Subject: Outside handle for the driver's front door

We need an outside pull handle with a key lock for the driver's door of our next car, 100,000 a year. It is for a mid-range model: cost matters, but the driver touches this every day, so it must not feel loose or rattle. The grip should be bright, to match the window trim, in a black surround.

A gloved hand must fit behind the grip: 100 mm long and 30 mm deep. The end that moves most may travel 35 mm at most. We have 310 x 120 mm on the door skin, 50 mm in front of it and 55 mm behind it; only the rods to the latch may go deeper. The whole handle should weigh less than 600 g. It is fastened from inside with M6 x 12 bolts at 5 to 7 N m. We will shape the door to suit you.

The latch is ours. Its opening lever lies about 135 mm below the middle of the grip and 95 mm in from the skin, and must be pushed down 12 mm against 40 N. Its holder takes a 3.5 mm rod with 25 mm of M3.5 x 0.6 thread. The locking lever, about 185 mm below and 100 mm in, takes a plain 3.5 mm hook and needs 12 mm up or down. Opening should take no more than 70 N at the middle of the grip.

The key is ours too: an 8 x 2.8 mm blade, cut alike on both edges, with eight cuts 2.2 mm apart in four depths 0.5 mm apart, and a groove in each side. It must go in either way up and come back to the middle by itself. Forcing it with 1.5 N m must do no harm.

People tug at frozen doors, so the handle must take 500 N at the middle of the grip, with the latch free or jammed. A side impact of 30 g, from either side, must not open the door. Expect 100,000 openings, -40 to 85 C, rain, road salt and car washes. No water may pass between handle and skin.

# The design

**What the hand, the latch and a crash ask for**

The latch wants a short push down: 12 mm at 40 N. The hand gives a long pull outwards, up to 35 mm. So the handle must turn the motion through a right angle and gear it down. Two further cases shape it: a 500 N tug, and a 30 g side impact, in which the grip lags behind the door just as if someone were pulling it.

I measure x forwards, y into the door from its skin, and z up from the middle of the grip.

**A grip that swings, with the lock behind it**

A grip that slides straight out on two legs is the first idea. With guides about 25 mm long and friction of 0.3, it jams once the pull is more than 25 / (2 x 0.3) = 42 mm off centre, and one finger at the end of a 100 mm hand opening comes close to that. So the grip swings on an upright pin near its front end, at x 109, and only its rear leg has to slide.

The lock could sit in the grip, but its mass would then add to the grip's pull in a crash. It goes into the housing behind the grip, at x -107. Grip and lock in line fit a housing about 280 x 92 mm. The grip is 201.5 mm long and stands 41 mm off the skin. Between its bowed bar and the floor of the pocket there are at least 33 mm over a length of 100 mm.

**From 27 mm out to 12 mm down**

The grip swings 8.7 degrees. Its rear end moves 29 mm and the leg about 27 mm. A window in the leg drives the finger of a bell crank, which turns 44 degrees on a lengthwise shaft. The finger is 36 mm long and the rod's eye sits 16.5 mm out, so the rod goes down 12.2 mm.

A crank with equal arms would be simpler to place, but 40 N at the rod would then be 40 N at the leg and about 79 N at the hand, before any spring. With these arms the worst point is full pull: the rod's 650 N mm and the return spring's 325 N mm, over a lever of 34.2 mm, give 28.5 N at the leg. The hand has half the leg's lever about the hinge, so it feels about 56 N before friction.

One torsion spring of 1.4 mm wire returns grip, crank and latch rod. It is wound 115 degrees at rest, at about 2 N mm a degree: 235 N mm. That also draws the grip onto two 3 mm EPDM pads, to keep it from rattling.

**Keeping the door shut at 30 g**

I estimate that the lagging grip puts about 490 N mm on the crank. A spring alone would have to exceed that, and the loose handle would then need 30 N to start moving instead of 14 N. So the crank carries a bar of about 60 g on the far side of its shaft from the finger. Its inertia turns the crank back with about 383 N mm and leaves 107 for the spring. A bar of 40 g would give 265 and leave 225, too close to the spring's 235. The other 20 g add 0.02 kg x 294 m/s² x 20 mm = 118 N mm. They lie in the bar's length: it runs rearwards above the lock to x -111.5, and so swings no higher or deeper than a short one. The window holds the finger on both sides, so the balance also works in an impact from the other side.

**Taking 500 N**

With the latch free, a hook on the leg lands on the inner end of its guide. Of 500 N at the middle of the grip, about 267 N goes to the hook and 233 N to the hinge. The 5 mm hinge pin sees 6 MPa in double shear, and the hook about 20 MPa at its root. The bar bends most under the hand: 233 N x 90 mm = 21 N m, over a section modulus of about 460 mm³, is 46 MPa. Moist PA6-GF30 breaks at about 110 MPa at 23 C, so it bears that there; at 85 C it keeps little more than half, so the hot case is open. The hook points forwards, the way the leg moves as the bar bows, so it engages deeper under load.

A solid bar 15 mm thick would sink and warp, and we have no gas-assisted moulding for a hollow one. So the grip is two mouldings: a chrome-plated PC-ABS shell, 2.2 mm thick, on a ribbed PA6-GF30 core, held by two screws from the back.

**Holding the housing to the skin**

The housing is PA6-GF30 with 2.5 mm walls and thin ribs behind the show face. The pull enters it near the ends, at the hinge and at the guide. Two bolts in the middle would leave those ends free to lift. I use three: one beside each leg of the grip, both low, and one high in the middle. Each has a brass M6 insert 10 mm long. Webs tie the outer bosses to the guides.

A foam gasket 2 mm thick lies in a 1.4 mm rebate, so the door squeezes it by 0.6 mm. Water that enters round the grip's legs drains down inside the door.

**The lock**

The key's eight cuts call for eight wafers, 0.8 mm thick, in a plug of 13.85 mm running in a 14 mm bore. Springs throw them in alternate directions into two channels of the sleeve, at least 1.6 mm deep at the wafers. A cut that is wrong by one step still leaves a wafer 0.42 mm in the channel, against 0.15 mm of play.

The plug turns 45 degrees each way. Its lever has the rod's eye 21 mm out, which moves the lock rod 14.8 mm up or down. A spring astride a lug of the sleeve brings the plug back. The same lug is the stop. A key forced with 1.5 N m presses on it with about 117 N, 8 mm above its root: roughly 90 MPa, which die-cast zinc bears, as it yields at about 230. An O-ring seals the sleeve in the housing, and a sprung shutter covers the keyway.

**How the pieces are made**

At 100,000 a year, moulds and progressive dies pay. Housing, shell, core and rod clips are injection moulded, the first three with draft and fairly even walls. The housing is gated at its front tip so that the fibres lie lengthwise. Crank, sleeve and plug are zinc die castings; the crank's bore is drilled and the sleeve's is reamed. Wafers, shutter and key lever are stamped, and the cap is drawn from stainless sheet. The two pins are cold headed with rolled grooves. Rods and torsion springs come off wire formers. Inserts, screws, E-clips, the O-ring and the shutter's pin are bought.

**Putting it together**

1. Inserts, pads and gasket go on the housing.
2. Shell and core are screwed together. The grip enters swung open and slightly rearwards, so that the hook clears the guide; then the hinge pin goes in.
3. Spring, clip and latch rod go on the crank. Its finger is lowered into the window, and the shaft is pushed through and clipped.
4. Shutter and cap go on the plug. Wafers are loaded to the key's code and held by a key while the plug enters the sleeve, because nothing else retains them.
5. Centring spring, lever and E-clip follow. The cylinder is screwed in from behind, and the lock rod goes on last.

**Against the brief**

- Space: met as drawn; the spring link has still to be fitted in. About 280 x 92 mm on the skin, 41 mm in front and 48 mm behind, rods apart. Behind the skin the crank's bar swings up to z 63, so the whole is 109 mm high.
- Hand room: met, at least 33 mm deep over 100 mm.
- Travel: met, 29 mm.
- Opening stroke: 12.2 mm on nominal sizes. Only 0.2 mm is spare, so it must be proved on production parts. Before that, play and tolerances have to be added up; if they take more, the crank's eye must sit further out than 16.5 mm, which costs some opening force.
- Opening force: about 56 N before friction, against 70 N. To be tested with friction.
- 500 N, latch free: pin, hook and bar bear it at room temperature by the sums above. It isn't shown for the bar at 85 C, nor for the housing's bosses and the guide under the hook; their stresses have to be worked out before release, then tested hot.
- 500 N, latch jammed: **missed**. The pull then goes through the crank into the latch rod, which I estimate starts to yield at about 285 N, or some 260 N at the hand. Before release a preloaded spring link has to go between crank and latch rod, rigid at the latch's 40 N, yet keeping the rod below 285 N until the grip rests on its hook. Its preload and stroke have to be worked out, and it costs an extra part and some room.
- 30 g: met on paper, with 107 N mm against the spring's 235; to be tested.
- Locking stroke: 14.8 mm each way at the lever's eye. With the rod leaning as in the model's motion, about 12.8 mm reaches the latch upwards, against 12; the lean has to be settled with the latch's place in the door. Self-return: the spring is still wound 40 degrees at the middle; friction to be tested.
- Rods: met, both 3.5 mm, with the thread and the hook that the latch takes.
- Forced key: met at the stop by calculation; the keyway's walls, which take the key's torque, are to be tested.
- Key: met, it goes in either way up.
- Rattle: the preload holds the grip on its pads; to be tested on the road.
- Mass: met, about 490 g.
- Bolts: three M6 threads 10 mm long take them; 7 N m in the inserts is to be tested. The bosses end 11 and 24.5 mm behind the skin, so the door needs brackets at those depths.
- Sealing: to be tested. I estimate that a 500 N pull lifts the front rim 0.43 mm, within the gasket's 0.6 mm. Prising the rear tip with 100 N would lift it about 1.4 mm and open the seal, so that tip needs a fixing of its own or a stiffer rim. The foam's lasting set also has to be taken off the 0.6 mm.
- 100,000 openings, the temperature range and salt: to be tested.
- Looks: a chrome grip in a black housing, as asked; its match with the window trim is to be checked on samples.
- Cost: not costed.

Two weak spots remain in the housing: sharp inside corners at its back, and weld lines behind the lock's socket and in the end walls of the leg's guide. The corners must be rounded before the mould is cut, and first shots must prove both spots. The model still has these sharp corners, and it lacks the spring link.

design.py (build123d, millimetres) builds the pieces and their assembly, and ends with product, the parts list, where each made piece names the folder of its shop programs. Its other words: bodies: what moves as one, the first standing still; joins: how the copies of a body hold; joints: a tree, each at 0 in the pose drawn; after: joints that move first; holds_by: the pair that keeps a setting, or hand, or load; stops: copies that meet at the end of a range; couples: gears, screws, belts and cables; springs: their two ends; order: each copy with the way it comes from, and how far; show: about six seconds of the product at work; stands: false if it is held, hung or bolted down; mounted: what a wall, door or bench holds; part_of: the larger machine; yearly: how many are made in a year; spec: the ratings, loads, sizes and flows of such a product; turn: leaves its place by turning. Part 1 of 2:

FILE: design.py
"""Outer pull handle of a car's front door, with key cylinder, counterweighted bell crank and two rods."""
from functools import cache
from math import asin, atan2, cos, degrees, hypot, radians, sin, sqrt, tan

from build123d import *


# Housing: x toward the car's front, y into the door from its skin, z up from the grip's middle.
RISE, WALL, RIB, DRAFT = 136.5, 2.5, 1.5, 0.6
LENGTH, HEIGHT, EDGE_BOW, CORNER_R = 280, 92, 6, 22
REAR_END, FRONT_END = (-141.5, -137.5, -132.5), (140, 139.5, 134.5)  # x of each raked end at top, middle and bottom
FACE_Y, CROWN_R, RIM_R, RIM_DRAFT, RIM_T = -12, 150, 4, 4, 3.8
POCKET_X, POCKET_L, POCKET_H, POCKET_R, POCKET_DRAFT, FLOOR_Y, FLOOR_R, LIP_R = 17, 132, 78, 24, 7, 14, 18, 2.5
SEAT_X, SEAT_L, SEAT_H, SEAT_Y = 20, 207, 31.5, -8
BOSS_X, BOSS_Z, BOSS_D, BOSS_Y, BOSS_RIBS = 18, 34.5, 14, 24.5, 19.5
END_BOSS_XS, END_BOSS_Z, END_BOSS_Y, WEB_Y, WEB_Z = (-84, 95.5), -24, 11, 15, 8.6  # a bolt beside each leg of the grip, with webs to the bowl
INSERT_D, INSERT_L, BOLT_ROOM = 8, 10, 6.6  # M6 x 1 for the door's three M6 x 12 bolts; the inserts' 8.5 knurl melts into the hole
PEG_X, PEG_Z, PEG_D, PEG_Y = -101, 36, 2.5, 11
LUG_XS, LUG_T, LUG_R, LUG_FOOT, LUG_FOOT_Z, GUSSET_Z, GUSSET_XS, GUSSET_YS = (-89, -47.5), 3.8, 6, 20, 28, 36.5, (-43, -32), (18, 6)
GUIDE_XS, GUIDE_W, GUIDE_H, GUIDE_Y, GUIDE_RIB, LEG_PLAY, SLOT_Y, PERCH_H = (-71.7, 107.9), 22, 20.5, 17, 0.5, 0.1, 6.5, 4.5
HINGE_X, HINGE_Y = 109, 8
PIN_D, PIN_SEAT, HUB_BORE, HEAD_D, HEAD_H, PIN_TAIL, PIN_GROOVE = 5, 5.1, 5.2, 8, 1.5, 2.5, 4  # groove to DIN 6799
GASKET_W, GASKET_T, REBATE, RIM_LIP = 2.5, 2, 1.4, 1  # the lip lands on the door's skin with the foam squeezed 30%
PAD_XS, PAD_W, PAD_H, PAD_T = (-54.5, 89.5), 5, 22, 3

GRIP_X0, GRIP_X1, GRIP_H, GRIP_DRAFT, REAR_BEVEL, FRONT_BEVEL = -81.5, 120, 29, 4.5, 38, 30
BASE_Y, NOSE_Y, BOW_X, BOW_R, GRIP_CROWN_R, EDGE_R = SEAT_Y - PAD_T, -41, -2, 580, 60, 3.5
ARCH_X0, ARCH_X1, ARCH_RS, ARCH_LEANS, ARCH_EDGE_R, BAR_T = -49, 82.5, (17, 13), (28, 16), 1.5, 15
SHELL, CORE_WALL, CORE_GAP, CORE_RIBS, RIB_PITCH, DRAIN_D = 2.2, 3, 0.25, 5, 22, 2.5
LEG_X, LEG_W, LEG_H, LEG_Y, HOOK_W, HOOK_T, ARM_W = -69.5, 15, 13, 48, 5.5, 4.5, 14
WINDOW_W, WINDOW_L, WINDOW_LEAD = 9.5, 10.4, 20
SCREWS, SCREW_BOSS_D = ((-45.5, -23.8), (89.5, -16.5)), 7
SCREW_D, SCREW_L, SCREW_HEAD_D, PILOT_D, CLEAR_D = 3.5, 13, 6.6, 2.8, 3.8

# Bell crank, about its shaft: y toward the rod's eye, z toward the weight.
SHAFT_Y, SHAFT_Z, CRANK_LEAN, SWING = 23, 31, 26, 44
WEIGHT_X, WEIGHT_Z, WEIGHT_T, WEIGHT_H, WEIGHT_R, WEIGHT_EDGE = -111.5, 22.5, 11, 18, 4.5, 1.5
ARM_X, LEVER_T, EYE_Y, EYE_Z, EYE_R = -53, 2, 16.5, 2, 6
HUB_D, CORED_D, GROOVE_W, FINGER_X, FINGER_L, FINGER_T, NOSE_R, NECK_W = 10, 3.9, 5.5, LEG_X + 1.5, 36, 5, 4.5, 5.5
SPRING_X, SPRING_WIRE, SPRING_R, SPRING_TURNS, SPRING_PITCH, SPRING_LEGS = -73.8, 1.4, 6.3, 8, 1.5, (23.5, 16)

# Rod clip, about its bush: x along the rod, z off the lever.
ROD_D, ROD_BEND, ROD_LIFT, ROD_LEG, ROD_BORE = 3.5, 4.5, 6, 5.5, 3.65
CLIP_T, CLIP_R, JAW_X0, JAW_X1, JAW_T, JAW_GAP = 1.5, 4.8, 8, 14, 1.6, 2.9
BUSH_D, EYE_D, SPREAD, BARB_W, BARB_L, BARB_LEAD, SLIT_W, SLIT_Z = 5.9, 6, 0.4, 7.2, 2, 18, 1.6, 4  # the eye closes the bush by its spread
LATCH_L, LATCH_LEAN, LATCH_JOG, LATCH_JOG_XS = 185, 18, 3.5, (16, 30)  # the latch rod jogs back under its eye and runs straight down
THREAD_L, THREAD_PITCH = 25, 0.6  # M3.5 at its end; the latch's holder snaps on it wherever the door needs
LOCK_RUN, LOCK_RUN_ANGLE, LOCK_HANG, HOOK_L = 20, 10, -85, 12
LOCK_BENDS = [(-68, 60, -4), (-33, 78, 18), (7, 96, 24.5), (34, 105, 24), (56, 113, 38.5)]

# Key cylinder, about its axis
LOCK_X, LOCK_Y, LOCK_Z, MOUTH_D, SOCKET_D = -107, -9, -8, 26, 21
CAP_D, CAP_T, CAP_H, CAP_R, LIP_D, NOTCH_W, NOTCH_Z = 20, 0.4, 5, 1.2, 17.6, 3, 2
DISC_D, DISC_Z, BEAD_D, BEAD_Z, DISH_D, SLOT_W, SLOT_H = 12, 0.6, 14, 1, 16.6, 3.4, 8.6
# The vehicle's reversible key: a blade with a groove in each side, cut alike on both edges; cut A is the full blade
KEY_W, KEY_H, KEY_PLAY, KEY_DRAFT, WARD_Y, WARD_H, WARD_DEPTH, CUT_STEP = 2.8, 8, 0.03, 0.3, 1.2, 1.5, 0.6, 0.5
NECK_D, NECK_Z, BORE_D, PLUG_Z, SLEEVE_FLOOR, PLUG_PLAY, END_PLAY, REAM_STOCK, TAPER = 17, 9, 14, 32.5, 33.2, 0.15, 0.2, 0.25, 1.2
STEM_D, STEM_AF, STEM_END, CIRCLIP_D, CIRCLIP_T = 8, 5.2, 46, 5, 0.7  # groove to DIN 6799
CODE, WAFER_Z, WAFER_PITCH, WAFER_W, WAFER_T, THROW = "ACBDBACD", 11, 2.2, 6, 0.8, 1.6
TAB_X, TAB_Y0, TAB_Y1, WELL_X, WELL_D, COIL_D, COIL_WIRE, COIL_L = 4.7, 1.7, 3, 4, 2.2, 1.8, 0.2, 7
SLEEVE_D, FLANGE_D, FLANGE_Z, FLANGE_T, SLEEVE_Z, STEP_D, STEP_Z, SPIGOT_D, LEVER_Z = 20.7, 28, 14, 3, 35, 16, 36, 12, 41.5
EAR_Y, EAR_D, SEAL_D, SEAL_CORD, GLAND_D, GLAND_L = 19.5, 8, 20, 1.5, 23, 2.1
STOP_W, STOP_R0, STOP_R1, KEY_TURN, LEVER_L, LEVER_W, TANG_X, TANG_W, TANG_L, TANG_R = 5, 12, 14.4, 45, 21, 29, 9, 5.2, 6, 1
CENTRING_WIRE, CENTRING_R, CENTRING_TURNS, CENTRING_PITCH, CENTRING_BEND = 1.1, 7.2, 3, 1.25, 2
FLAP_X, FLAP_L, FLAP_W, FLAP_T, FLAP_GAP, FLAP_NOTCH, FLAP_SWING, CURL_R, CURL = -3.4, 5.6, 9, 0.3, 3, 1.7, 80, 0.6, 270
FLAP_PIN_D, FLAP_PIN_L, FLAP_WIRE, FLAP_COIL_R, FLAP_TURNS, FLAP_PITCH, FLAP_LEGS, FLAP_LEAN = 1, 12, 0.2, 0.7, 8, 0.25, (3.5, 2.2), 4.5

PLUG_D, PLUG_FRONT, PLUG_RIM = BORE_D - PLUG_PLAY, DISC_Z + CAP_T, BEAD_Z + CAP_T
FLAP_Z = PLUG_FRONT + FLAP_T + CURL_R
BOSSES = [(BOSS_X, BOSS_Y, BOSS_Z), *[(x, END_BOSS_Y, END_BOSS_Z) for x in END_BOSS_XS]]
# The window's rear wall lies on the finger's nose at rest, and at WINDOW_Y at full pull
NOSE_X, REST_Y, WINDOW_Y = HINGE_X - FINGER_X - FINGER_T / 2, *[SHAFT_Y + FINGER_L * sin(radians(CRANK_LEAN - turn)) + NOSE_R for turn in (0, SWING)]
PULL = round(degrees(atan2(REST_Y - HINGE_Y, NOSE_X) - asin((WINDOW_Y - HINGE_Y) / hypot(REST_Y - HINGE_Y, NOSE_X))), 2)
PULLED = Pos(HINGE_X, HINGE_Y) * Rot(0, 0, -PULL) * Pos(-HINGE_X, -HINGE_Y)  # places on the grip, given where they lie at full pull
LUG_SPAN = LUG_XS[1] - LUG_XS[0] + LUG_T
HUB_X0, HUB_X1 = LUG_XS[0] + LUG_T / 2 + 0.3, LUG_XS[1] - LUG_T / 2 - 0.3
LOCK = Pos(LOCK_X, LOCK_Y, LOCK_Z) * Rot(-90, 0, 0)
CRANK = Pos(0, SHAFT_Y, SHAFT_Z) * Rot(CRANK_LEAN, 0, 0)
LATCH_CLIP = Plane((CRANK * Pos(ARM_X, EYE_Y, EYE_Z)).position, (0, 0, -1), (1, 0, 0)).location * Rot(0, 0, LATCH_LEAN)
LOCK_CLIP = LOCK * Pos(-LEVER_L, 0, LEVER_Z + LEVER_T) * Rot(0, 0, -LOCK_RUN_ANGLE)
LOW, MID, HIGH = Align.MIN, Align.CENTER, Align.MAX


def slope(angle):
    return tan(radians(angle))


def across(y):
    """The sketch plane that lies parallel to the door's skin at y; its normal points out of the door."""
    return Plane.XZ.offset(-y)


def rounded(corners):
    """A face through corners (x, y) or (x, y, radius)."""
    with BuildSketch() as sketch:
        with BuildLine():
            Polyline(*[c[:2] for c in corners], close=True)
        make_face()
        for x, y, radius in (c for c in corners if len(c) == 3):
            fillet(sketch.vertices().sort_by_distance((x, y, 0))[0], radius)
    return sketch.sketch


def mirrored(half):
    """Corners above the x axis, followed by their images below it."""
    return half + [(x, -y, *r) for x, y, *r in half[::-1] if y]


def turned(profile):
    """A solid of revolution about z, through corners (r, z) or (r, z, radius)."""
    with BuildPart() as part:
        with BuildSketch(Plane.XZ):
            add(rounded(profile))
        revolve(axis=Axis.Z)
    return part.part


def drafted(sketch, start, end, plane=Plane.XY, taper=DRAFT):
    """A sketch drawn with draft from start to end off a parting plane, on both sides of it."""
    with BuildPart() as part:
        with BuildSketch(plane.offset(start)):
            add(sketch)
        extrude(amount=abs(end - start), dir=plane.z_dir * (end - start), taper=taper)
        mirror(about=plane)
    return part.part


def post(x, z, w, h, top, r=0.4, taper=DRAFT):
    """A drafted rib or block on the housing's back, w x h at its end."""
    grow = (top - FACE_Y) * slope(taper)
    with BuildPart() as part:
        with BuildSketch(across(FACE_Y)):
            with Locations((x, z)):
                RectangleRounded(w + 2 * grow, h + 2 * grow, r + grow)
        extrude(amount=top - FACE_Y, dir=(0, 1, 0), taper=taper)
    return part.part


def peg(x, z, d, y0, y1, taper=DRAFT):
    """A round boss or cored hole along y: d across at y1, wider toward y0."""
    depth = abs(y1 - y0)
    return Solid.make_cone(d / 2 + depth * slope(taper), d / 2, depth, Plane((x, y0, z), z_dir=(0, y1 - y0, 0)))


def wire(path, d):
    with BuildPart() as part:
        with BuildSketch(Plane(path @ 0, z_dir=path % 0)):
            Circle(d / 2)
        sweep(path=path)
    return part.part


# Housing

def outline(inset):
    z = HEIGHT / 2 - EDGE_BOW - inset
    rear, front = [[(x + way * inset, level) for x, level in zip(end, (z, 0, -z))] for end, way in ((REAR_END, 1), (FRONT_END, -1))]
    with BuildSketch() as sketch:
        with BuildLine():
            ThreePointArc(*rear)
            ThreePointArc(*front)
            ThreePointArc(rear[0], (0, z + EDGE_BOW), front[0])
            ThreePointArc(rear[2], (0, -z - EDGE_BOW), front[2])
        make_face()
        fillet(sketch.vertices(), CORNER_R - inset)
    return sketch.sketch


def crown(inset):
    """All that lies more than inset behind the crowned face."""
    return Solid.make_cylinder(CROWN_R - inset, 2 * LENGTH, Plane((-LENGTH, FACE_Y + CROWN_R, 0), (0, 1, 0), (1, 0, 0)))


def flange(inset, rim, taper=RIM_DRAFT):
    with BuildPart() as part:
        with BuildSketch(across(0)):
            add(outline(rim))
        extrude(amount=1 - FACE_Y, taper=taper)
        add(crown(inset), mode=Mode.INTERSECT)
        fillet(part.faces().sort_by(Axis.Y)[0].edges(), RIM_R - inset)
    return part.part


def rebate(grow=0):
    """The gasket's seat in the rim"""
    return extrude(across(0) * outline(RIM_LIP - grow), REBATE + grow, mode=Mode.PRIVATE)


def bowl(grow):
    with BuildPart() as part:
        with BuildSketch(across(FACE_Y - 1)):
            with Locations((POCKET_X, 0)):
                RectangleRounded(POCKET_L + 2 * grow, POCKET_H + 2 * grow, POCKET_R + grow)
        extrude(amount=FLOOR_Y + grow - FACE_Y + 1, dir=(0, 1, 0), taper=POCKET_DRAFT)
        fillet(part.faces().sort_by(Axis.Y)[-1].edges(), FLOOR_R + grow)
    return part.part


def passages():
    """The openings for the grip's leg and hinge arm widen toward the back; straight ribs in them guide the grip. Water drains through the door."""
    mouth, depth = across(GUIDE_Y + 3), GUIDE_Y + 3 - FACE_Y
    with BuildPart() as part:
        with BuildSketch(mouth):
            with Locations(*[(x, 0) for x in GUIDE_XS]):
                RectangleRounded(GUIDE_W + 0.6, LEG_H + 2 * (LEG_PLAY + GUIDE_RIB) + 0.6, 0.8)
        extrude(amount=depth, taper=DRAFT)
        with BuildSketch(mouth):
            for x, w in ((LEG_X, LEG_W), (HINGE_X, ARM_W)):
                with Locations((x, 0)), GridLocations(w - RIB - 0.5, LEG_H + 2 * LEG_PLAY + RIB, 2, 2):
                    Rectangle(RIB, RIB)
        extrude(amount=depth, mode=Mode.SUBTRACT)
        with BuildSketch(mouth):  # room for the crank's finger
            with Locations((FINGER_X, 0)):
                Rectangle(FINGER_T + 1.3, GUIDE_H + 2)
        extrude(amount=GUIDE_Y + 3 - SLOT_Y, taper=DRAFT)
    return part.part


def housing_back():
    """Bowl, bosses, guides, webs and lugs."""
    lock_seat, notch_y, perch_z = LOCK_Y + FLANGE_Z, SHAFT_Y - SPRING_R - SPRING_WIRE / 2, (LEG_H + PERCH_H) / 2 + 1
    with BuildSketch(Plane.YZ) as lug:
        with Locations((SHAFT_Y, SHAFT_Z)):
            Circle(LUG_R)
        with Locations((FACE_Y - 1, LUG_FOOT_Z)):
            Rectangle(2, LUG_FOOT)
        make_hull()
    gusset = rounded([(LUG_XS[1], FACE_Y), (GUSSET_XS[1] + 1, FACE_Y), *zip(GUSSET_XS[::-1], GUSSET_YS[::-1]), (LUG_XS[1], GUSSET_YS[0])])
    web = lambda x0, x1, z, top: post((x0 + x1) / 2, z, abs(x1 - x0), RIB, top)
    with BuildPart() as back:
        add(post(SEAT_X, 0, SEAT_L + 2 * WALL, SEAT_H + 2 * WALL, SEAT_Y + WALL, 5, 3))
        add([post(x, 0, GUIDE_W + 2 * WALL, GUIDE_H - 0.3, GUIDE_Y, 2) for x in GUIDE_XS])
        add(post(SPRING_X, perch_z, 4 * SPRING_WIRE, PERCH_H, notch_y + 2))
        with Locations((SPRING_X, notch_y, perch_z)):  # notch for the return spring's leg
            Box(SPRING_WIRE + 0.6, 3, 2 * PERCH_H, align=(MID, LOW, MID), mode=Mode.SUBTRACT)
        for x in LUG_XS:
            add(post(x, SHAFT_Z, LUG_T - 0.35, 2 * LUG_FOOT, SHAFT_Y + 2 * LUG_R) & extrude(lug.sketch, LENGTH, both=True, mode=Mode.PRIVATE))
        add(post(0, GUSSET_Z, LENGTH, RIB, SHAFT_Y) & extrude(gusset, HEIGHT, both=True, mode=Mode.PRIVATE))
        add(peg(PEG_X, PEG_Z, PEG_D, FACE_Y, PEG_Y, 1.5))
        add(peg(LOCK_X, LOCK_Z, FLANGE_D - 1.5, FACE_Y, lock_seat))
        add(post(LOCK_X, LOCK_Z, RIB, 2 * EAR_Y, lock_seat - 1))
        add(web(LOCK_X, END_BOSS_XS[0], END_BOSS_Z - 2, lock_seat - 0.5))
        for side in (1, -1):
            add([web(*GUIDE_XS, side * WEB_Z, WEB_Y), web(LOCK_X, GUIDE_XS[0], side * WEB_Z, lock_seat - 0.5)])
            add(peg(LOCK_X, LOCK_Z + side * EAR_Y, EAR_D - 0.5, FACE_Y, lock_seat))
            add(peg(LOCK_X, LOCK_Z + side * EAR_Y, PILOT_D, lock_seat, lock_seat - SCREW_L + 1), mode=Mode.SUBTRACT)
        add(post(BOSS_X, BOSS_Z, BOSS_RIBS, RIB, BOSS_Y - 0.5))
        add(web(*END_BOSS_XS, END_BOSS_Z, END_BOSS_Y - 1))
        add([post(x, (END_BOSS_Z - WEB_Z) / 2, RIB, -END_BOSS_Z - WEB_Z, END_BOSS_Y - 0.5) for x in END_BOSS_XS])
        for x, y, z in BOSSES:
            add(peg(x, z, BOSS_D, FACE_Y, y))
            add([peg(x, z, INSERT_D - 2 * INSERT_L * slope(DRAFT), y, y - INSERT_L), peg(x, z, BOLT_ROOM, y - INSERT_L, max(SEAT_Y + 0.5, y - BOSS_Y))], mode=Mode.SUBTRACT)
        add(bowl(WALL))
        add(crown(WALL / 2), mode=Mode.INTERSECT)
    return back.part


@cache
def make_housing():
    with BuildPart() as housing:
        add(flange(0, 0))
        add([flange(WALL, RIM_T, 1), rebate()], mode=Mode.SUBTRACT)
        add(housing_back())
        add(bowl(0), mode=Mode.SUBTRACT)
        face = housing.faces().filter_by(lambda f: f.bounding_box().min.Y < FACE_Y + 0.1).sort_by(SortBy.AREA)[-1]
        fillet(face.inner_wires()[0].edges(), LIP_R)
        with BuildSketch(across(SEAT_Y - 5)):
            with Locations((SEAT_X, 0)):
                RectangleRounded(SEAT_L + 1.4, SEAT_H + 1.4, 3.7)
        extrude(amount=5, dir=(0, 1, 0), taper=8, mode=Mode.SUBTRACT)
        add(passages(), mode=Mode.SUBTRACT)
        gland = [(SOCKET_D / 2 + 0.12, FLANGE_Z - GLAND_L), (GLAND_D / 2, FLANGE_Z - GLAND_L), (GLAND_D / 2 + 0.05, FLANGE_Z)]
        add(LOCK * turned([(0, -4), (MOUTH_D / 2 + 0.8, -4), (SOCKET_D / 2, 0.5), *gland, (0, FLANGE_Z)]), mode=Mode.SUBTRACT)
        with Locations((HINGE_X, HINGE_Y, 0)):
            Cylinder(PIN_SEAT / 2, GUIDE_H + 2, mode=Mode.SUBTRACT)
        with Locations((sum(LUG_XS) / 2, SHAFT_Y, SHAFT_Z)):
            Cylinder(PIN_SEAT / 2, LUG_SPAN + 2, rotation=(0, 90, 0), mode=Mode.SUBTRACT)
    return housing.part


def make_gasket():
    with BuildPart() as gasket:
        with BuildSketch():
            add(outline(RIM_LIP + 0.1))
            add(outline(RIM_LIP + 0.1 + GASKET_W), mode=Mode.SUBTRACT)
        extrude(amount=GASKET_T)
    return gasket.part


def make_pad():
    with BuildPart() as pad:
        with BuildSketch():
            RectangleRounded(PAD_W, PAD_H, 1)
        extrude(amount=PAD_T)
    return pad.part


def pin_groove(grip):
    """Where the E-clip's groove starts and ends, below the head of a pin."""
    return -grip - END_PLAY, -grip - END_PLAY - CIRCLIP_T - 0.05


def pin_profile(grip, grooved=True):
    r, (start, end) = PIN_D / 2, pin_groove(grip)
    groove = [(r, start), (PIN_GROOVE / 2, start), (PIN_GROOVE / 2, end), (r, end)] if grooved else []
    return [(0, HEAD_H), (HEAD_D / 2, HEAD_H, 0.5), (HEAD_D / 2, 0), (r, 0), *groove, (r, -grip - PIN_TAIL, 0.5), (0, -grip - PIN_TAIL)]


def make_hinge_pin():
    return turned(pin_profile(GUIDE_H))


def make_crank_shaft():
    return turned(pin_profile(LUG_SPAN))


# Grip

def grip_plan(inset):
    """The grip's bevelled ends as seen from above, out to beyond the bow."""
    deep = BASE_Y - NOSE_Y + 1
    x0, x1 = GRIP_X0 + inset / cos(radians(REAR_BEVEL)), GRIP_X1 - inset / cos(radians(FRONT_BEVEL))
    return rounded([(x0, BASE_Y), (x0 + deep * slope(REAR_BEVEL), NOSE_Y - 1), (x1 - deep * slope(FRONT_BEVEL), NOSE_Y - 1), (x1, BASE_Y)])

@cache
def grip_body(inset):
    bow = Axis((BOW_X, NOSE_Y + BOW_R, 0), (0, 0, 1))
    with BuildPart() as part:
        with BuildSketch(Plane.YZ.offset(BOW_X)):
            with Locations((NOSE_Y + GRIP_CROWN_R, 0)):
                Circle(GRIP_CROWN_R - inset)
        add(revolve(axis=bow, revolution_arc=30, mode=Mode.PRIVATE).rotate(bow, -15))
        extrude(grip_plan(inset), GRIP_H, both=True, mode=Mode.INTERSECT)
        with BuildSketch(Plane.YZ):
            with Locations((BASE_Y, 0)):
                Trapezoid(GRIP_H - 2 * inset, BASE_Y - NOSE_Y + 1, 90 - GRIP_DRAFT, rotation=90, align=(MID, LOW))
        extrude(amount=LENGTH, both=True, mode=Mode.INTERSECT)
        fillet(part.edges().filter_by(lambda e: e.center().Y < BASE_Y - 1), EDGE_R - inset)
    return part.part

def arch(grow=0):
    """The room for the fingers, as seen from above."""
    (rear, front), x0, x1 = map(slope, ARCH_LEANS), ARCH_X0 - grow, ARCH_X1 + grow
    with BuildSketch() as sketch:
        add(rounded([(x0 - 3 * rear, BASE_Y + 3), (x0 + 30 * rear, BASE_Y - 30), (x1 - 30 * front, BASE_Y - 30), (x1 + 3 * front, BASE_Y + 3)]))
        with Locations((BOW_X, NOSE_Y + BOW_R)):
            Circle(BOW_R - BAR_T + grow, mode=Mode.INTERSECT)
        for corner, radius in zip(sketch.vertices().sort_by(Axis.Y)[:2].sort_by(Axis.X), ARCH_RS):
            fillet(sketch.vertices().sort_by_distance(corner)[0], radius + grow)
    return sketch.sketch


@cache
def make_grip_shell():
    with BuildPart() as shell:
        add(grip_body(0))
        room = extrude(arch(), GRIP_H, both=True, mode=Mode.SUBTRACT)
        fillet(shell.edges().filter_by(lambda e: abs(e.center().Z) > 1 and e.center().Y < BASE_Y - 0.1 and room.distance_to(e @ 0.5) < 0.01), ARCH_EDGE_R)
        add(grip_body(SHELL), mode=Mode.SUBTRACT)
        for x, y in SCREWS:
            add(peg(x, 0, SCREW_BOSS_D - 0.5, NOSE_Y, y - WALL) & grip_body(SHELL / 2))
            add(peg(x, 0, PILOT_D - 0.15, y - WALL, NOSE_Y, 0.5) & grip_body(SHELL - 0.3), mode=Mode.SUBTRACT)
    return shell.part


def screw_wells():
    """Counterbored holes for the grip's screws."""
    return [peg(x, 0, SCREW_HEAD_D + 0.5, LEG_Y + 20, y) + peg(x, 0, CLEAR_D, y, y - WALL) for x, y in SCREWS]


def boss_wells():
    """Round wells for the shell's bosses, which leave the core's flanges whole."""
    return [peg(x, 0, SCREW_BOSS_D + 0.2, NOSE_Y, y - WALL + 0.15) for x, y in SCREWS]


def window():
    """It holds the crank's finger both ways, so that grip and weight balance in a crash from either side."""
    with BuildPart() as part:
        for z in (-LEG_H / 2 - 1, 0, LEG_H / 2 + 1):
            grow, lead = abs(z) * slope(DRAFT), max(z, 0) * slope(WINDOW_LEAD)
            with BuildSketch(Plane.XY.offset(z)):
                with Locations((LEG_X, WINDOW_Y + 0.15 - WINDOW_L / 2)):
                    RectangleRounded(WINDOW_W + 2 * grow, WINDOW_L + 2 * (grow + lead), 0.6)
        loft(ruled=True)
    return PULLED * part.part


def leg_plan(w, root, end):
    """An arc about the hinge, so that it keeps its place in the guide."""
    with BuildSketch() as sketch:
        with Locations((HINGE_X, HINGE_Y)):
            Circle(HINGE_X - LEG_X + w / 2)
            Circle(HINGE_X - LEG_X - w / 2, mode=Mode.SUBTRACT)
        with Locations((LEG_X, root)):
            Rectangle(HEIGHT, end - root, align=(MID, LOW), mode=Mode.INTERSECT)
        fillet(sketch.vertices(), 1)
    return sketch.sketch


@cache
def make_grip_core():
    """An I-section that carries the pull, with the windowed leg and the hinge arm"""
    inset, corner, side, end = SHELL + CORE_GAP, 0.8, LEG_X + LEG_W / 2, GUIDE_Y + HOOK_T
    with BuildSketch() as bar:
        add(grip_plan(inset))
        add(arch(), mode=Mode.SUBTRACT)
    with BuildSketch() as legs:
        add(leg_plan(LEG_W, BASE_Y - 2, LEG_Y))
        with Locations((HINGE_X, HINGE_Y)):
            Circle(ARM_W / 2)
            Rectangle(ARM_W, HINGE_Y - BASE_Y + 2, align=(MID, HIGH))
    # The hook lands flat on the guide's end at full pull. It points forward, the way that the leg moves when the bar bows
    hook = PULLED * rounded([(side - 2, GUIDE_Y), (side + HOOK_W, GUIDE_Y, 0.4), (side + HOOK_W, end - 1, 1), (side - 2, end)])
    with BuildSketch() as inside:
        add(bar.sketch)
        with Locations((BOW_X, NOSE_Y + BOW_R)):
            Circle(BOW_R - inset - 0.5, mode=Mode.INTERSECT)
        offset(amount=-CORE_WALL - corner)
    with BuildSketch() as pockets:
        add(inside.sketch)
        with Locations(*SCREWS):
            Rectangle(SCREW_BOSS_D + 2 * (WALL + corner), HEIGHT, mode=Mode.SUBTRACT)
        with Locations((POCKET_X, BASE_Y)), GridLocations(RIB_PITCH, 0, CORE_RIBS, 1):
            Rectangle(RIB + 2 * corner, HEIGHT, mode=Mode.SUBTRACT)
        offset(amount=corner)
        add(leg_plan(LEG_W - 2 * CORE_WALL, BASE_Y + 1, REST_Y - WINDOW_L - 1.5 * CORE_WALL))
        with Locations((HINGE_X, BASE_Y + 1)):
            RectangleRounded(ARM_W - 2 * CORE_WALL, HINGE_Y - BASE_Y - 7, corner, align=(MID, LOW))
    with BuildSketch() as reliefs:
        with Locations(*SCREWS):
            Rectangle(SCREW_BOSS_D - 2 * corner, HEIGHT)
        add(inside.sketch, mode=Mode.INTERSECT)
        offset(amount=corner)
    with BuildSketch() as drains:
        with Locations(*[pocket.center() for pocket in pockets.faces()]):
            Circle(DRAIN_D / 2)
    with BuildPart() as core:
        add(drafted(bar.sketch, 0, GRIP_H / 2))
        add(grip_body(inset), mode=Mode.INTERSECT)
        add([drafted(sketch, 0, LEG_H / 2) for sketch in (legs.sketch, hook)])
        add(drafted(pockets.sketch, GRIP_H / 2, CORE_WALL / 2), mode=Mode.SUBTRACT)
        add(drafted(reliefs.sketch, GRIP_H / 2, SCREW_BOSS_D / 2 + WALL), mode=Mode.SUBTRACT)
        extrude(drains.sketch, CORE_WALL, both=True, mode=Mode.SUBTRACT)
        add([window(), *screw_wells(), *boss_wells()], mode=Mode.SUBTRACT)
        with Locations((HINGE_X, HINGE_Y)):
            Cylinder(HUB_BORE / 2, GUIDE_H, mode=Mode.SUBTRACT)  # runs on the hinge pin
    return core.part


# Bell crank

def hub_cores():
    """The cored bore, tapering from both ends to the middle."""
    mid, half = (HUB_X0 + HUB_X1) / 2, (HUB_X1 - HUB_X0) / 2
    return [Solid.make_cone(CORED_D / 2, CORED_D / 2 + half * slope(1), half, Plane((mid, 0, 0), z_dir=(side, 0, 0))) for side in (-1, 1)]


@cache
def make_crank(drilled=True):
    top, bottom, half, back = WEIGHT_Z + WEIGHT_H / 2, WEIGHT_Z - WEIGHT_H / 2, WEIGHT_T / 2, ARM_X - LEVER_T
    with BuildSketch() as section:
        add(rounded([(0, bottom - 0.2), (half, bottom, WEIGHT_EDGE), (half, top, WEIGHT_R), (0, top + 0.2), (-half, top, WEIGHT_R), (-half, bottom, WEIGHT_EDGE)]))
    with BuildSketch() as side:
        with Locations(((WEIGHT_X + back + 5) / 2, WEIGHT_Z)):
            RectangleRounded(back + 5 - WEIGHT_X, WEIGHT_H + 1, 2.5)
    with BuildPart() as groove:
        with BuildSketch(across(half)):
            with Locations(((WEIGHT_X + back + 4) / 2, WEIGHT_Z)):
                SlotOverall(back - WEIGHT_X - 4, GROOVE_W)
        extrude(amount=half + 0.5, taper=3)
        fillet(groove.edges().group_by(Axis.Y)[0], 1)
    with BuildSketch(Plane.YZ) as arm:
        add(section.sketch)
        offset(amount=0.4)
        Circle(HUB_D / 2 + 1)
        with Locations((EYE_Y, EYE_Z)):
            Circle(EYE_R)
        make_hull()
    thickness = rounded([(back - 0.25, 0), (back - 0.1, -8), (HUB_X1 - 0.2, -8), (HUB_X1, 0), (HUB_X1 - 0.15, half + 1, 1),
                         (ARM_X + 0.1, half + 4.5, 1), (ARM_X - 0.1, EYE_Y + 8), (back + 0.1, EYE_Y + 8)])
    with BuildSketch(Plane.YZ) as finger:
        neck = [(NECK_W / 2, -FINGER_L), (NECK_W / 2, -FINGER_L * 2 / 3), (NOSE_R, 0)]
        add(rounded(neck + [(-y, z) for y, z in neck[::-1]]))
        with Locations((0, -FINGER_L)):
            Circle(NOSE_R)
    with BuildPart() as crank:
        extrude(Plane.YZ.offset(back + 1) * section.sketch, back + 1 - WEIGHT_X, dir=(-1, 0, 0))
        add(drafted(side.sketch, 0, half, Plane.XZ, 2), mode=Mode.INTERSECT)
        add(groove.part, mode=Mode.SUBTRACT)
        add(extrude(arm.sketch, LENGTH, both=True, mode=Mode.PRIVATE) & extrude(thickness, HEIGHT, both=True, mode=Mode.PRIVATE))
        blade = Pos(FINGER_X, 0) * rounded(mirrored([(FINGER_T / 2, 0), (FINGER_T / 2 - 0.15, 5), (0.15 - FINGER_T / 2, 5), (-FINGER_T / 2, 0)]))
        add(extrude(finger.sketch, LENGTH, both=True, mode=Mode.PRIVATE) & extrude(blade, HEIGHT, both=True, mode=Mode.PRIVATE))
        with BuildSketch(Plane.YZ.offset(HUB_X0)):
            Circle(HUB_D / 2)
        extrude(amount=HUB_X1 - HUB_X0)
        with Locations((ARM_X, EYE_Y, EYE_Z)):
            Cylinder(EYE_D / 2, 3 * LEVER_T, rotation=(0, 90, 0), mode=Mode.SUBTRACT)
        if drilled:
            Cylinder(HUB_BORE / 2, LENGTH, rotation=(0, 90, 0), mode=Mode.SUBTRACT)
        else:
            add(hub_cores(), mode=Mode.SUBTRACT)
    return crank.part


def leg_angle(along, out, reach):
    """How far a spring's tangent leg turns to pass the point (along, out) at a distance of reach from the coil's axis."""
    return degrees(asin(reach / hypot(along, out)) - atan2(out, along))


def torsion_path(radius, pitch, turns, legs):
    with BuildLine() as path:
        helix = Helix(pitch, pitch * turns, radius)
        Line(helix @ 0 - Vector(0, legs[0]), helix @ 0)
        Line(helix @ 1, helix @ 1 + Vector(0, legs[1]).rotate(Axis.Z, 360 * turns))
    return path.wire()


def return_path():
    """One leg lies in the housing's notch, the other behind the weight."""
    edge = (WEIGHT_Z - WEIGHT_H / 2 + WEIGHT_EDGE, WEIGHT_EDGE - WEIGHT_T / 2)
    angle = leg_angle(*edge, SPRING_R + WEIGHT_EDGE + SPRING_WIRE / 2) - CRANK_LEAN
    return torsion_path(SPRING_R, SPRING_PITCH, SPRING_TURNS + angle / 360, SPRING_LEGS)


def make_return_spring():
    return wire(return_path(), SPRING_WIRE)


# Rods and their clips

def clip_bore():
    with BuildPart() as bore:
        with BuildSketch():
            SlotOverall(ROD_BORE + SPREAD, ROD_BORE, rotation=90)
        extrude(amount=2 * ROD_LIFT, both=True)
    return bore.part


@cache
def make_rod_clip():
    """A split bush snaps into the lever's eye, and the rod's leg then keeps it spread; two jaws snap sideways over the rod."""
    reach, wide = LEVER_T + 0.3, ROD_BORE / 2 + JAW_T
    with BuildPart() as clip:
        with BuildSketch():
            Circle(CLIP_R)
            add(rounded(mirrored([(0, wide + 0.5), (JAW_X1, wide)])))
        extrude(amount=CLIP_T)
        with BuildSketch():
            SlotOverall(EYE_D + SPREAD, BUSH_D, rotation=90)
        extrude(amount=-reach)
        with BuildSketch(Plane.XY.offset(-reach)):
            SlotOverall(BARB_W, BUSH_D, rotation=90)
        extrude(amount=BARB_L, dir=(0, 0, -1), taper=BARB_LEAD)
        Cylinder(CLIP_R - 0.5, ROD_LIFT, arc_size=180, rotation=(0, 0, 90), align=(MID, LOW, LOW))
        with Locations((0, 0, SLIT_Z)):
            Box(2 * JAW_X0, SLIT_W, 2 * ROD_LIFT, align=(MID, MID, HIGH), mode=Mode.SUBTRACT)
        with BuildSketch(Plane.YZ.offset(JAW_X0)):
            add(rounded([(-wide - 0.5, 0), (wide, 0), (wide, ROD_LIFT + wide, 2), (-wide - 0.5, ROD_LIFT + wide, 0.6)]))
            with Locations((0, ROD_LIFT)):
                Circle(ROD_BORE / 2, mode=Mode.SUBTRACT)
                add(rounded(mirrored([(0, JAW_GAP / 2), (-wide / 2, JAW_GAP / 2), (-wide - 1, ROD_D * 2 / 3)])), mode=Mode.SUBTRACT)
        extrude(amount=JAW_X1 - JAW_X0)
        add(clip_bore(), mode=Mode.SUBTRACT)
    return clip.part


def rod_path(clip, run, *bends):
    """From the leg in the clip's bush, through its jaws and the bends, to the latch."""
    start = [(clip * Pos(*p)).position for p in ((0, 0, -ROD_LEG), (0, 0, ROD_LIFT), (run, 0, ROD_LIFT))]
    with BuildLine() as path:
        FilletPolyline(*start, *bends, radius=ROD_BEND)
    return path.wire()


def latch_path():
    return rod_path(LATCH_CLIP, LATCH_JOG_XS[0], *[(LATCH_CLIP * Pos(x, 0, ROD_LIFT - LATCH_JOG)).position for x in (LATCH_JOG_XS[1], LATCH_L)])


def lock_path():
    return rod_path(LOCK_CLIP, LOCK_RUN, *LOCK_BENDS, Vector(LOCK_BENDS[-1]) - (0, HOOK_L, 0))


def make_latch_rod():
    return wire(latch_path(), ROD_D)


def make_lock_rod():
    return wire(lock_path(), ROD_D)


# Key cylinder

def flare(z):
    """What the cast taper adds to the radii of the sleeve's core at z."""
    return (PLUG_Z - z) * slope(TAPER)


def stations():
    """Each wafer's place when flush with the plug, and how far its spring throws it out."""
    return [(Pos(0, 0, z := WAFER_Z + k * WAFER_PITCH) * Rot(0, 0, 180 * k), THROW + flare(z)) for k in range(len(CODE))]


def wafer_wells():
    """The pockets of the wafers' springs."""
    return [place * peg(WELL_X, 0, WELL_D - 0.1, PLUG_D, TAB_Y0 + throw - COIL_L, 1) for place, throw in stations()]


def key_section(play):
    """The blade with play all round; a ward of the plug runs in each of its grooves."""
    with BuildSketch() as sketch:
        Rectangle(KEY_W + 2 * play, KEY_H + 2 * play)
        with Locations((KEY_W / 2 + play, WARD_Y), (-KEY_W / 2 - play, -WARD_Y)):
            Rectangle(2 * WARD_DEPTH, WARD_H - 2 * play, mode=Mode.SUBTRACT)
    return sketch.sketch


def keyway():
    """The room of the shutter, with its ledge and the seat of its pin, and the warded keyway behind it."""
    ledge_z, swing = FLAP_Z + FLAP_LEGS[0] + 0.7, radians(FLAP_SWING)
    ledge_x = FLAP_X + (CURL_R + (ledge_z - FLAP_Z) * cos(swing)) / sin(swing) - 0.1
    far, floor = FLAP_X + FLAP_L + 0.5, WAFER_Z + len(CODE) * WAFER_PITCH
    with BuildPart() as core:
        for z in (ledge_z, floor):
            with BuildSketch(Plane.XY.offset(z)):
                add(key_section(KEY_PLAY + (floor - z) * slope(KEY_DRAFT)))
        loft(ruled=True)
        for x0, x1, h, z in ((FLAP_X - 1.15, far, FLAP_W + 0.4, ledge_z), (ledge_x, far - 0.2, FLAP_W + 0.4, FLAP_Z + FLAP_L + 0.4),
                             (FLAP_X - 0.6, FLAP_X + 0.6, FLAP_PIN_L + 0.3, FLAP_Z + FLAP_PIN_D / 2 + 0.1)):
            with BuildSketch(Plane.XY.offset(PLUG_FRONT)):
                with Locations((x0, 0)):
                    Rectangle(x1 - x0, h, align=(LOW, MID))
            extrude(amount=z - PLUG_FRONT, taper=1)
    return core.part


def notches(z):
    """Two notches in the plug's head; the cap's skirt is staked into them, which keeps its slot in line with the keyway."""
    with BuildPart() as part:
        with Locations((0, 0, z)), PolarLocations(LIP_D / 2 - 0.2, 2, 90):
            Box(NOTCH_W, NOTCH_W, CAP_H, align=(LOW, MID, LOW))
    return part.part


@cache
def make_plug():
    head, groove = CAP_D / 2 - CAP_T, LEVER_Z + LEVER_T + 0.05
    with BuildSketch() as slots:
        with Locations(*[(0, place.position.Z) for place, _ in stations()]):
            Rectangle(WAFER_W + 0.6, WAFER_T + 0.6)
    with BuildPart() as plug:
        add(turned([(0, PLUG_FRONT), (DISC_D / 2 - 0.4, PLUG_FRONT), (DISC_D / 2 + 0.4, PLUG_RIM), (head, PLUG_RIM, 0.5), (head, CAP_H - CAP_T, 0.5), (NECK_D / 2, CAP_H - CAP_T),
                    (NECK_D / 2, NECK_Z), (PLUG_D / 2, NECK_Z), (PLUG_D / 2, PLUG_Z, 0.4), (STEM_D / 2, PLUG_Z + 0.1, 0.4), (STEM_D / 2, groove), (CIRCLIP_D / 2, groove),
                    (CIRCLIP_D / 2, groove + CIRCLIP_T + 0.05), (STEM_D / 2, groove + CIRCLIP_T + 0.05), (STEM_D / 2, STEM_END, 0.5), (0, STEM_END + 0.1)]))
        with Locations((0, 0, LEVER_Z)), PolarLocations(STEM_AF / 2, 2, 90):  # flats for the lever
            Box(2, STEM_D, STEM_D, align=(LOW, MID, LOW), mode=Mode.SUBTRACT)
        add(drafted(slots.sketch, PLUG_D / 2 + 0.5, 0, Plane.XZ, 1.5), mode=Mode.SUBTRACT)
        add(wafer_wells(), mode=Mode.SUBTRACT)
        add([keyway(), notches(0)], mode=Mode.SUBTRACT)
    return plug.part


def sleeve_bore(reamed):
    """The plug's bore, cored with a taper and then reamed straight, and the two channels that take the wafers' tips; the lower one drains to the front."""
    front, floor, r, drill = NECK_Z + END_PLAY, SLEEVE_FLOOR, BORE_D / 2, BORE_D / 2 - REAM_STOCK / 2
    wall = [(r, front + 0.5), (r, floor - 0.5), (drill, floor - 0.5), (drill, floor)] if reamed else [(drill, front + 0.5 + REAM_STOCK / 2), (drill - flare(front), floor)]
    with BuildPart() as bore:
        with BuildSketch(Plane.XY.offset(front)):
            Rectangle(WAFER_W + 0.4 + 2 * flare(front), SLEEVE_D)
        extrude(amount=floor - front, taper=TAPER)
        add(turned([(0, front), *[(PLUG_D / 2 + THROW + flare(z), z) for z in (front, floor)], (0, floor)]), mode=Mode.INTERSECT)
        add(turned([(0, front), (r + 0.5, front), *wall, (0, floor + wall[-1][0] / slope(59))]))
    return bore.part


@cache
def make_sleeve(reamed=True):
    r, front, rear = SLEEVE_D / 2, NECK_Z + END_PLAY, FLANGE_Z + FLANGE_T
    with BuildPart() as sleeve:
        add(turned([(0, front), (r - 0.1, front), (r, FLANGE_Z), (r, rear), (r - 0.3, SLEEVE_Z, 1), (STEP_D / 2 + 0.1, SLEEVE_Z), (STEP_D / 2, STEP_Z),
                    (SPIGOT_D / 2 + 0.1, STEP_Z), (SPIGOT_D / 2, LEVER_Z - END_PLAY), (0, LEVER_Z - END_PLAY)]))
        with BuildSketch(Plane.XY.offset(FLANGE_Z)):
            Circle(FLANGE_D / 2 + 0.3)
            SlotCenterToCenter(2 * EAR_Y, EAR_D + 1, rotation=90)
        extrude(amount=FLANGE_T, taper=2)
        for inner, end in ((r - 2, SLEEVE_Z - 0.5), (STOP_R0, LEVER_Z + LEVER_T)):  # a rib, and on it the lug for spring and lever
            grow = (LEVER_Z + LEVER_T - FLANGE_Z) * slope(DRAFT)
            with BuildSketch(Plane.XY.offset(FLANGE_Z)):
                with Locations((STOP_R1 + grow, 0)):
                    RectangleRounded(STOP_R1 - inner + 2 * grow, STOP_W + 2 * grow, 0.5 + grow, align=(HIGH, MID))
            extrude(amount=end - FLANGE_Z, taper=DRAFT)
        add(sleeve_bore(reamed), mode=Mode.SUBTRACT)
        add(turned([(0, PLUG_Z), (STEM_D / 2 + 0.25, PLUG_Z), (STEM_D / 2 + 0.42, LEVER_Z), (0, LEVER_Z)]), mode=Mode.SUBTRACT)
        with Locations((0, EAR_Y, FLANGE_Z), (0, -EAR_Y, FLANGE_Z)):
            Cone(CLEAR_D / 2, CLEAR_D / 2 + 0.15, FLANGE_T, align=(MID, MID, LOW), mode=Mode.SUBTRACT)
    return sleeve.part


def wafer_corners():
    x, r, lean = WAFER_W / 2, PLUG_D / 2, 20
    apex = r / cos(radians(lean))
    y = apex - x * slope(lean)
    return [(0, -apex, r), (x, -y, 0.2), (x, TAB_Y0, 0.15), (TAB_X, TAB_Y0, 0.4), (TAB_X, TAB_Y1, 0.4), (x, TAB_Y1, 0.4), (x, y, 0.2), (0, apex, r), (-x, y, 0.2), (-x, -y, 0.2)]

def window_corners(cut):
    """The spring presses one edge of the window on the key's cut; the other edge clears the full blade."""
    y = "ABCD".index(cut) * CUT_STEP - KEY_H / 2
    return [(i * SLOT_W / 2, y + j * (KEY_H + 0.3), 0.3) for i, j in ((1, 0), (1, 1), (-1, 1), (-1, 0))]


@cache
def make_wafer(cut):
    """The four cuts, A to D, differ in the place of the window. A key holds the loaded wafers while the plug goes into the sleeve."""
    with BuildPart() as wafer:
        with BuildSketch():
            add(rounded(wafer_corners()))
            add(rounded(window_corners(cut)), mode=Mode.SUBTRACT)
        extrude(amount=WAFER_T)
    return wafer.part


def make_wafer_spring():
    with BuildPart() as spring:
        with BuildSketch():
            Circle(COIL_D / 2)
            Circle(COIL_D / 2 - COIL_WIRE, mode=Mode.SUBTRACT)
        extrude(amount=COIL_L)
    return spring.part

def cap_faces():
    """The corners of the cap's outer and inner face, from the axis over the centre disc and its bead to the skirt."""
    line = [(0, DISC_Z), (DISC_D / 2, DISC_Z), (BEAD_D / 2, BEAD_Z), (DISH_D / 2, 0), (CAP_D / 2, 0), (CAP_D / 2, CAP_H)]
    ways = [atan2(b[1] - a[1], b[0] - a[0]) for a, b in zip(line, line[1:])]
    outer, inner = [line[0]], [(0, PLUG_FRONT)]
    for (r, z), a, b in zip(line[1:], ways, ways[1:]):
        mitre, radii = CAP_T / cos((b - a) / 2), (CAP_R, CAP_R - CAP_T)[::1 if b > a else -1]
        outer.append((r, z, radii[0]))
        inner.append((r - mitre * sin((a + b) / 2), z + mitre * cos((a + b) / 2), radii[1]))
    return outer, inner


def make_face_cap(crimped=True):
    """Its slot clears the key, so the plug takes the torque."""
    (outer, inner), r, lip = cap_faces(), CAP_D / 2, CAP_H - CAP_T
    straight = lip + (CAP_D - LIP_D) / 2 - CAP_T
    rim = [(r, CAP_H, 0.5 + CAP_T), (LIP_D / 2, CAP_H), (LIP_D / 2, lip), (r - CAP_T, lip, 0.5)] if crimped else [(r, straight), (r - CAP_T, straight)]
    stake = [(r, NOTCH_Z), (LIP_D / 2 + CAP_T, NOTCH_Z + 1.2), (LIP_D / 2 + CAP_T, CAP_H + 0.2)]
    with BuildPart() as cap:
        add(turned(outer + rim + inner[::-1]))
        if crimped:
            add(notches(NOTCH_Z), mode=Mode.SUBTRACT)
            add(turned(stake + [(x - CAP_T, z) for x, z in stake[::-1]]) & notches(NOTCH_Z))
        with BuildSketch():
            RectangleRounded(SLOT_W, SLOT_H, 0.5)
        extrude(amount=2 * PLUG_FRONT, mode=Mode.SUBTRACT)
    return cap.part


def shutter_corners(knuckle):
    """The flap, with its two knuckles laid flat to that length."""
    return mirrored([(FLAP_L, FLAP_W / 2, 0.4), (-knuckle, FLAP_W / 2), (-knuckle, FLAP_GAP / 2), (FLAP_NOTCH, FLAP_GAP / 2, 0.2)])


def make_shutter():
    with BuildPart() as shutter:
        with BuildSketch():
            add(rounded(shutter_corners(0)))
        extrude(amount=FLAP_T)
        revolve(shutter.faces().filter_by(Axis.X).group_by(Axis.X)[0], Axis((0, 0, FLAP_T + CURL_R), (0, 1, 0)), CURL)
    return shutter.part


def shutter_path():
    """One leg bears on the wall of the plug's head, the other behind the flap."""
    angle = 90 + leg_angle(FLAP_NOTCH, CURL_R, FLAP_COIL_R + FLAP_WIRE / 2) - FLAP_LEAN
    return torsion_path(FLAP_COIL_R, FLAP_PITCH, FLAP_TURNS + angle / 360, FLAP_LEGS)


def make_shutter_spring():
    return wire(shutter_path(), FLAP_WIRE)


def centring_path():
    """The legs cross and stand astride the sleeve's lug and the lever's tang, so either turn winds it tighter."""
    y = (TANG_W + CENTRING_WIRE) / 2
    x = sqrt((CENTRING_R + CENTRING_BEND) ** 2 - (y - CENTRING_BEND) ** 2)
    past = degrees(atan2(y - CENTRING_BEND, x))
    helix = Edge.make_helix(CENTRING_PITCH, CENTRING_PITCH * (CENTRING_TURNS + past / 180), CENTRING_R).rotate(Axis.Z, -past)
    with BuildLine() as path:
        add(helix)
        for end, way in ((0, -1), (1, 1)):
            arc = TangentArc(helix @ end, (x, way * y, (helix @ end).Z), tangent=Vector(0, way).rotate(Axis.Z, way * past))
            Line(arc @ 1, arc @ 1 + (arc % 1) * (STOP_R1 - x))
    return path.wire()


def make_centring_spring():
    return wire(centring_path(), CENTRING_WIRE)


def lever_corners(tang):
    """The key lever, with its tang laid flat to that length. Its horns meet the sleeve's lug."""
    horn = lambda s: tuple(Vector(s, STOP_W / 2).rotate(Axis.Z, KEY_TURN))[:2]
    return mirrored([(TANG_X - TANG_R + tang, TANG_W / 2), (6.5, TANG_W / 2, 1), (*horn(6.5), 1), (*horn(STOP_R1 + 0.5), 1), (5, LEVER_W / 2), (0, LEVER_W / 2), (-9, 7.5, 8), (-LEVER_L - EYE_R, EYE_R, 5.5)])


def stem_hole():
    with BuildSketch() as hole:
        Circle(STEM_D / 2 + 0.1)
        Rectangle(2 * STEM_D, STEM_AF + 0.2, mode=Mode.INTERSECT)
    return hole.sketch


def make_key_lever():
    with BuildPart() as lever:
        with BuildSketch():
            add(rounded(lever_corners(0)))
            add(stem_hole(), mode=Mode.SUBTRACT)
            with Locations((-LEVER_L, 0)):
                Circle(EYE_D / 2, mode=Mode.SUBTRACT)
        extrude(amount=LEVER_T)
        root = lever.faces().filter_by(Axis.X).sort_by(Axis.X)[-1]
        revolve(root, Axis((TANG_X - TANG_R, 0, -TANG_R), (0, 1, 0)), 90)
        extrude(lever.faces().filter_by(Axis.Z).sort_by(Axis.Z)[0], TANG_L - TANG_R)
    return lever.part


# Bought parts

def make_screw():
    r = SCREW_HEAD_D / 2
    with BuildPart() as screw:
        add(turned([(0, 2.9), (r, 2.9, 1.3), (r, 0), (SCREW_D / 2, 0), (SCREW_D / 2, 2.8 - SCREW_L), (0.35, -SCREW_L), (0, -SCREW_L)]))
        with Locations((0, 0, 2.9)):
            for turn in (0, 90):
                Box(3.6, 0.8, 3, rotation=(0, 0, turn), mode=Mode.SUBTRACT)
    return screw.part


def make_insert():
    return turned([(3, 0), (INSERT_D / 2, 0), (INSERT_D / 2 - INSERT_L * slope(DRAFT), -INSERT_L), (3, -INSERT_L)])


def make_circlip(groove):
    with BuildPart() as clip:
        with BuildSketch():
            Circle(groove + 0.5)
            Circle(groove / 2, mode=Mode.SUBTRACT)
            add(rounded(mirrored([(0, 0.41 * groove), (0.4 * groove, 0.41 * groove), (1.2 * groove, 0.52 * groove)])), mode=Mode.SUBTRACT)
        extrude(amount=CIRCLIP_T)
    return clip.part


def make_seal():
    return Solid.make_torus((SEAL_D + SEAL_CORD) / 2, SEAL_CORD / 2)


def make_shutter_pin():
    return Solid.make_cylinder(FLAP_PIN_D / 2, FLAP_PIN_L)


HOME = Pos(0, 0, RISE)
CYLINDER = HOME * LOCK
INWARD = Rot(-90, 0, 0)
HINGE_PIN = HOME * Pos(HINGE_X, HINGE_Y, GUIDE_H / 2) * Rot(0, 0, -90)
CRANK_SHAFT = HOME * Pos(LUG_XS[0] - LUG_T / 2, SHAFT_Y, SHAFT_Z) * Rot(0, -90, 0)
RETURN_SPRING = HOME * Plane((SPRING_X, SHAFT_Y, SHAFT_Z), (0, -1, 0), (-1, 0, 0)).location
SHUTTER_SPRING = CYLINDER * Plane((FLAP_X, FLAP_TURNS * FLAP_PITCH / 2, FLAP_Z), (-1, 0, 0), (0, -1, 0)).location * Rot(0, 0, FLAP_LEAN)
CENTRING_SPRING = CYLINDER * Pos(0, 0, STEP_Z + CENTRING_WIRE * 0.8)
WAFERS = [CYLINDER * place * Pos(0, throw, 0) for place, throw in stations()]
COILS = [place * Pos(WELL_X, TAB_Y0, 0) * Rot(90, 0, 0) for place in WAFERS]


def wafers(cut):
    return [place * Pos(0, 0, -WAFER_T / 2) * make_wafer(cut) for place, code in zip(WAFERS, CODE) if code == cut]


if __name__ == "__main__":
    assembly = Compound(children=[
        HOME * make_housing(),  # Housing-1
        HOME * across(GASKET_T - REBATE).location * make_gasket(),  # Gasket-1
        *[HOME * Pos(x, BASE_Y, 0) * INWARD * make_pad() for x in PAD_XS],  # Pad
        *[HOME * Pos(*boss) * INWARD * make_insert() for boss in BOSSES],  # Insert
        HOME * make_grip_shell(),  # Grip shell-1
        HOME * make_grip_core(),  # Grip core-1
        *[HOME * Pos(x, y, 0) * INWARD * make_screw() for x, y in SCREWS],  # Grip screw
        HINGE_PIN * make_hinge_pin(),  # Hinge pin-1
        HOME * CRANK * make_crank(),  # Crank-1
        CRANK_SHAFT * make_crank_shaft(),  # Crank shaft-1
        *[pin * Pos(0, 0, pin_groove(grip)[0] - CIRCLIP_T) * make_circlip(PIN_GROOVE) for pin, grip in ((HINGE_PIN, GUIDE_H), (CRANK_SHAFT, LUG_SPAN))],  # Pin clip
        RETURN_SPRING * make_return_spring(),  # Return spring-1
        *[HOME * place * make_rod_clip() for place in (LATCH_CLIP, LOCK_CLIP)],  # Rod clip
        HOME * make_latch_rod(),  # Latch rod-1
        HOME * make_lock_rod(),  # Lock rod-1
        CYLINDER * make_sleeve(),  # Sleeve-1
        CYLINDER * Pos(0, 0, FLANGE_Z - GLAND_L / 2) * make_seal(),  # Seal-1
        *[CYLINDER * Pos(0, y, FLANGE_Z + FLANGE_T) * make_screw() for y in (EAR_Y, -EAR_Y)],  # Lock screw
        CYLINDER * make_plug(),  # Plug-1
        CYLINDER * make_face_cap(),  # Face cap-1
        CYLINDER * Pos(FLAP_X, 0, PLUG_FRONT) * make_shutter(),  # Shutter-1
        CYLINDER * Pos(FLAP_X, -FLAP_PIN_L / 2, FLAP_Z) * INWARD * make_shutter_pin(),  # Shutter pin-1
        SHUTTER_SPRING * make_shutter_spring(),  # Shutter spring-1
        *wafers("A"),  # Wafer A
        *wafers("B"),  # Wafer B
        *wafers("C"),  # Wafer C
        *wafers("D"),  # Wafer D
        *[place * make_wafer_spring() for place in COILS],  # Wafer spring
        CENTRING_SPRING * make_centring_spring(),  # Centring spring-1
        CYLINDER * Pos(0, 0, LEVER_Z) * make_key_lever(),  # Key lever-1
        CYLINDER * Pos(0, 0, LEVER_Z + LEVER_T + 0.05) * Rot(0, 0, 90) * make_circlip(CIRCLIP_D),  # E-clip-1
    ])


def at(place, *point):
    return list((place * Pos(*(point or (0, 0, 0)))).position)


def made(folder, material, finish, **more):
    return {"folder": folder, "material": material, "finish": finish, **more}


def tips(copy, place, path, first, second, **more):
    return {"copy": copy, "from": [first, at(place, *(path @ 0))], "to": [second, at(place, *(path @ 1))], **more}


def put(copies, way, travel, **more):
    return {"put": copies.split(", "), "from": way, "travel": travel, **more}


X, Y, Z, NX, NY, NZ = [1, 0, 0], [0, 1, 0], [0, 0, 1], [-1, 0, 0], [0, -1, 0], [0, 0, -1]
INSERTS = [f"Insert-{k + 1}" for k in range(len(BOSSES))]
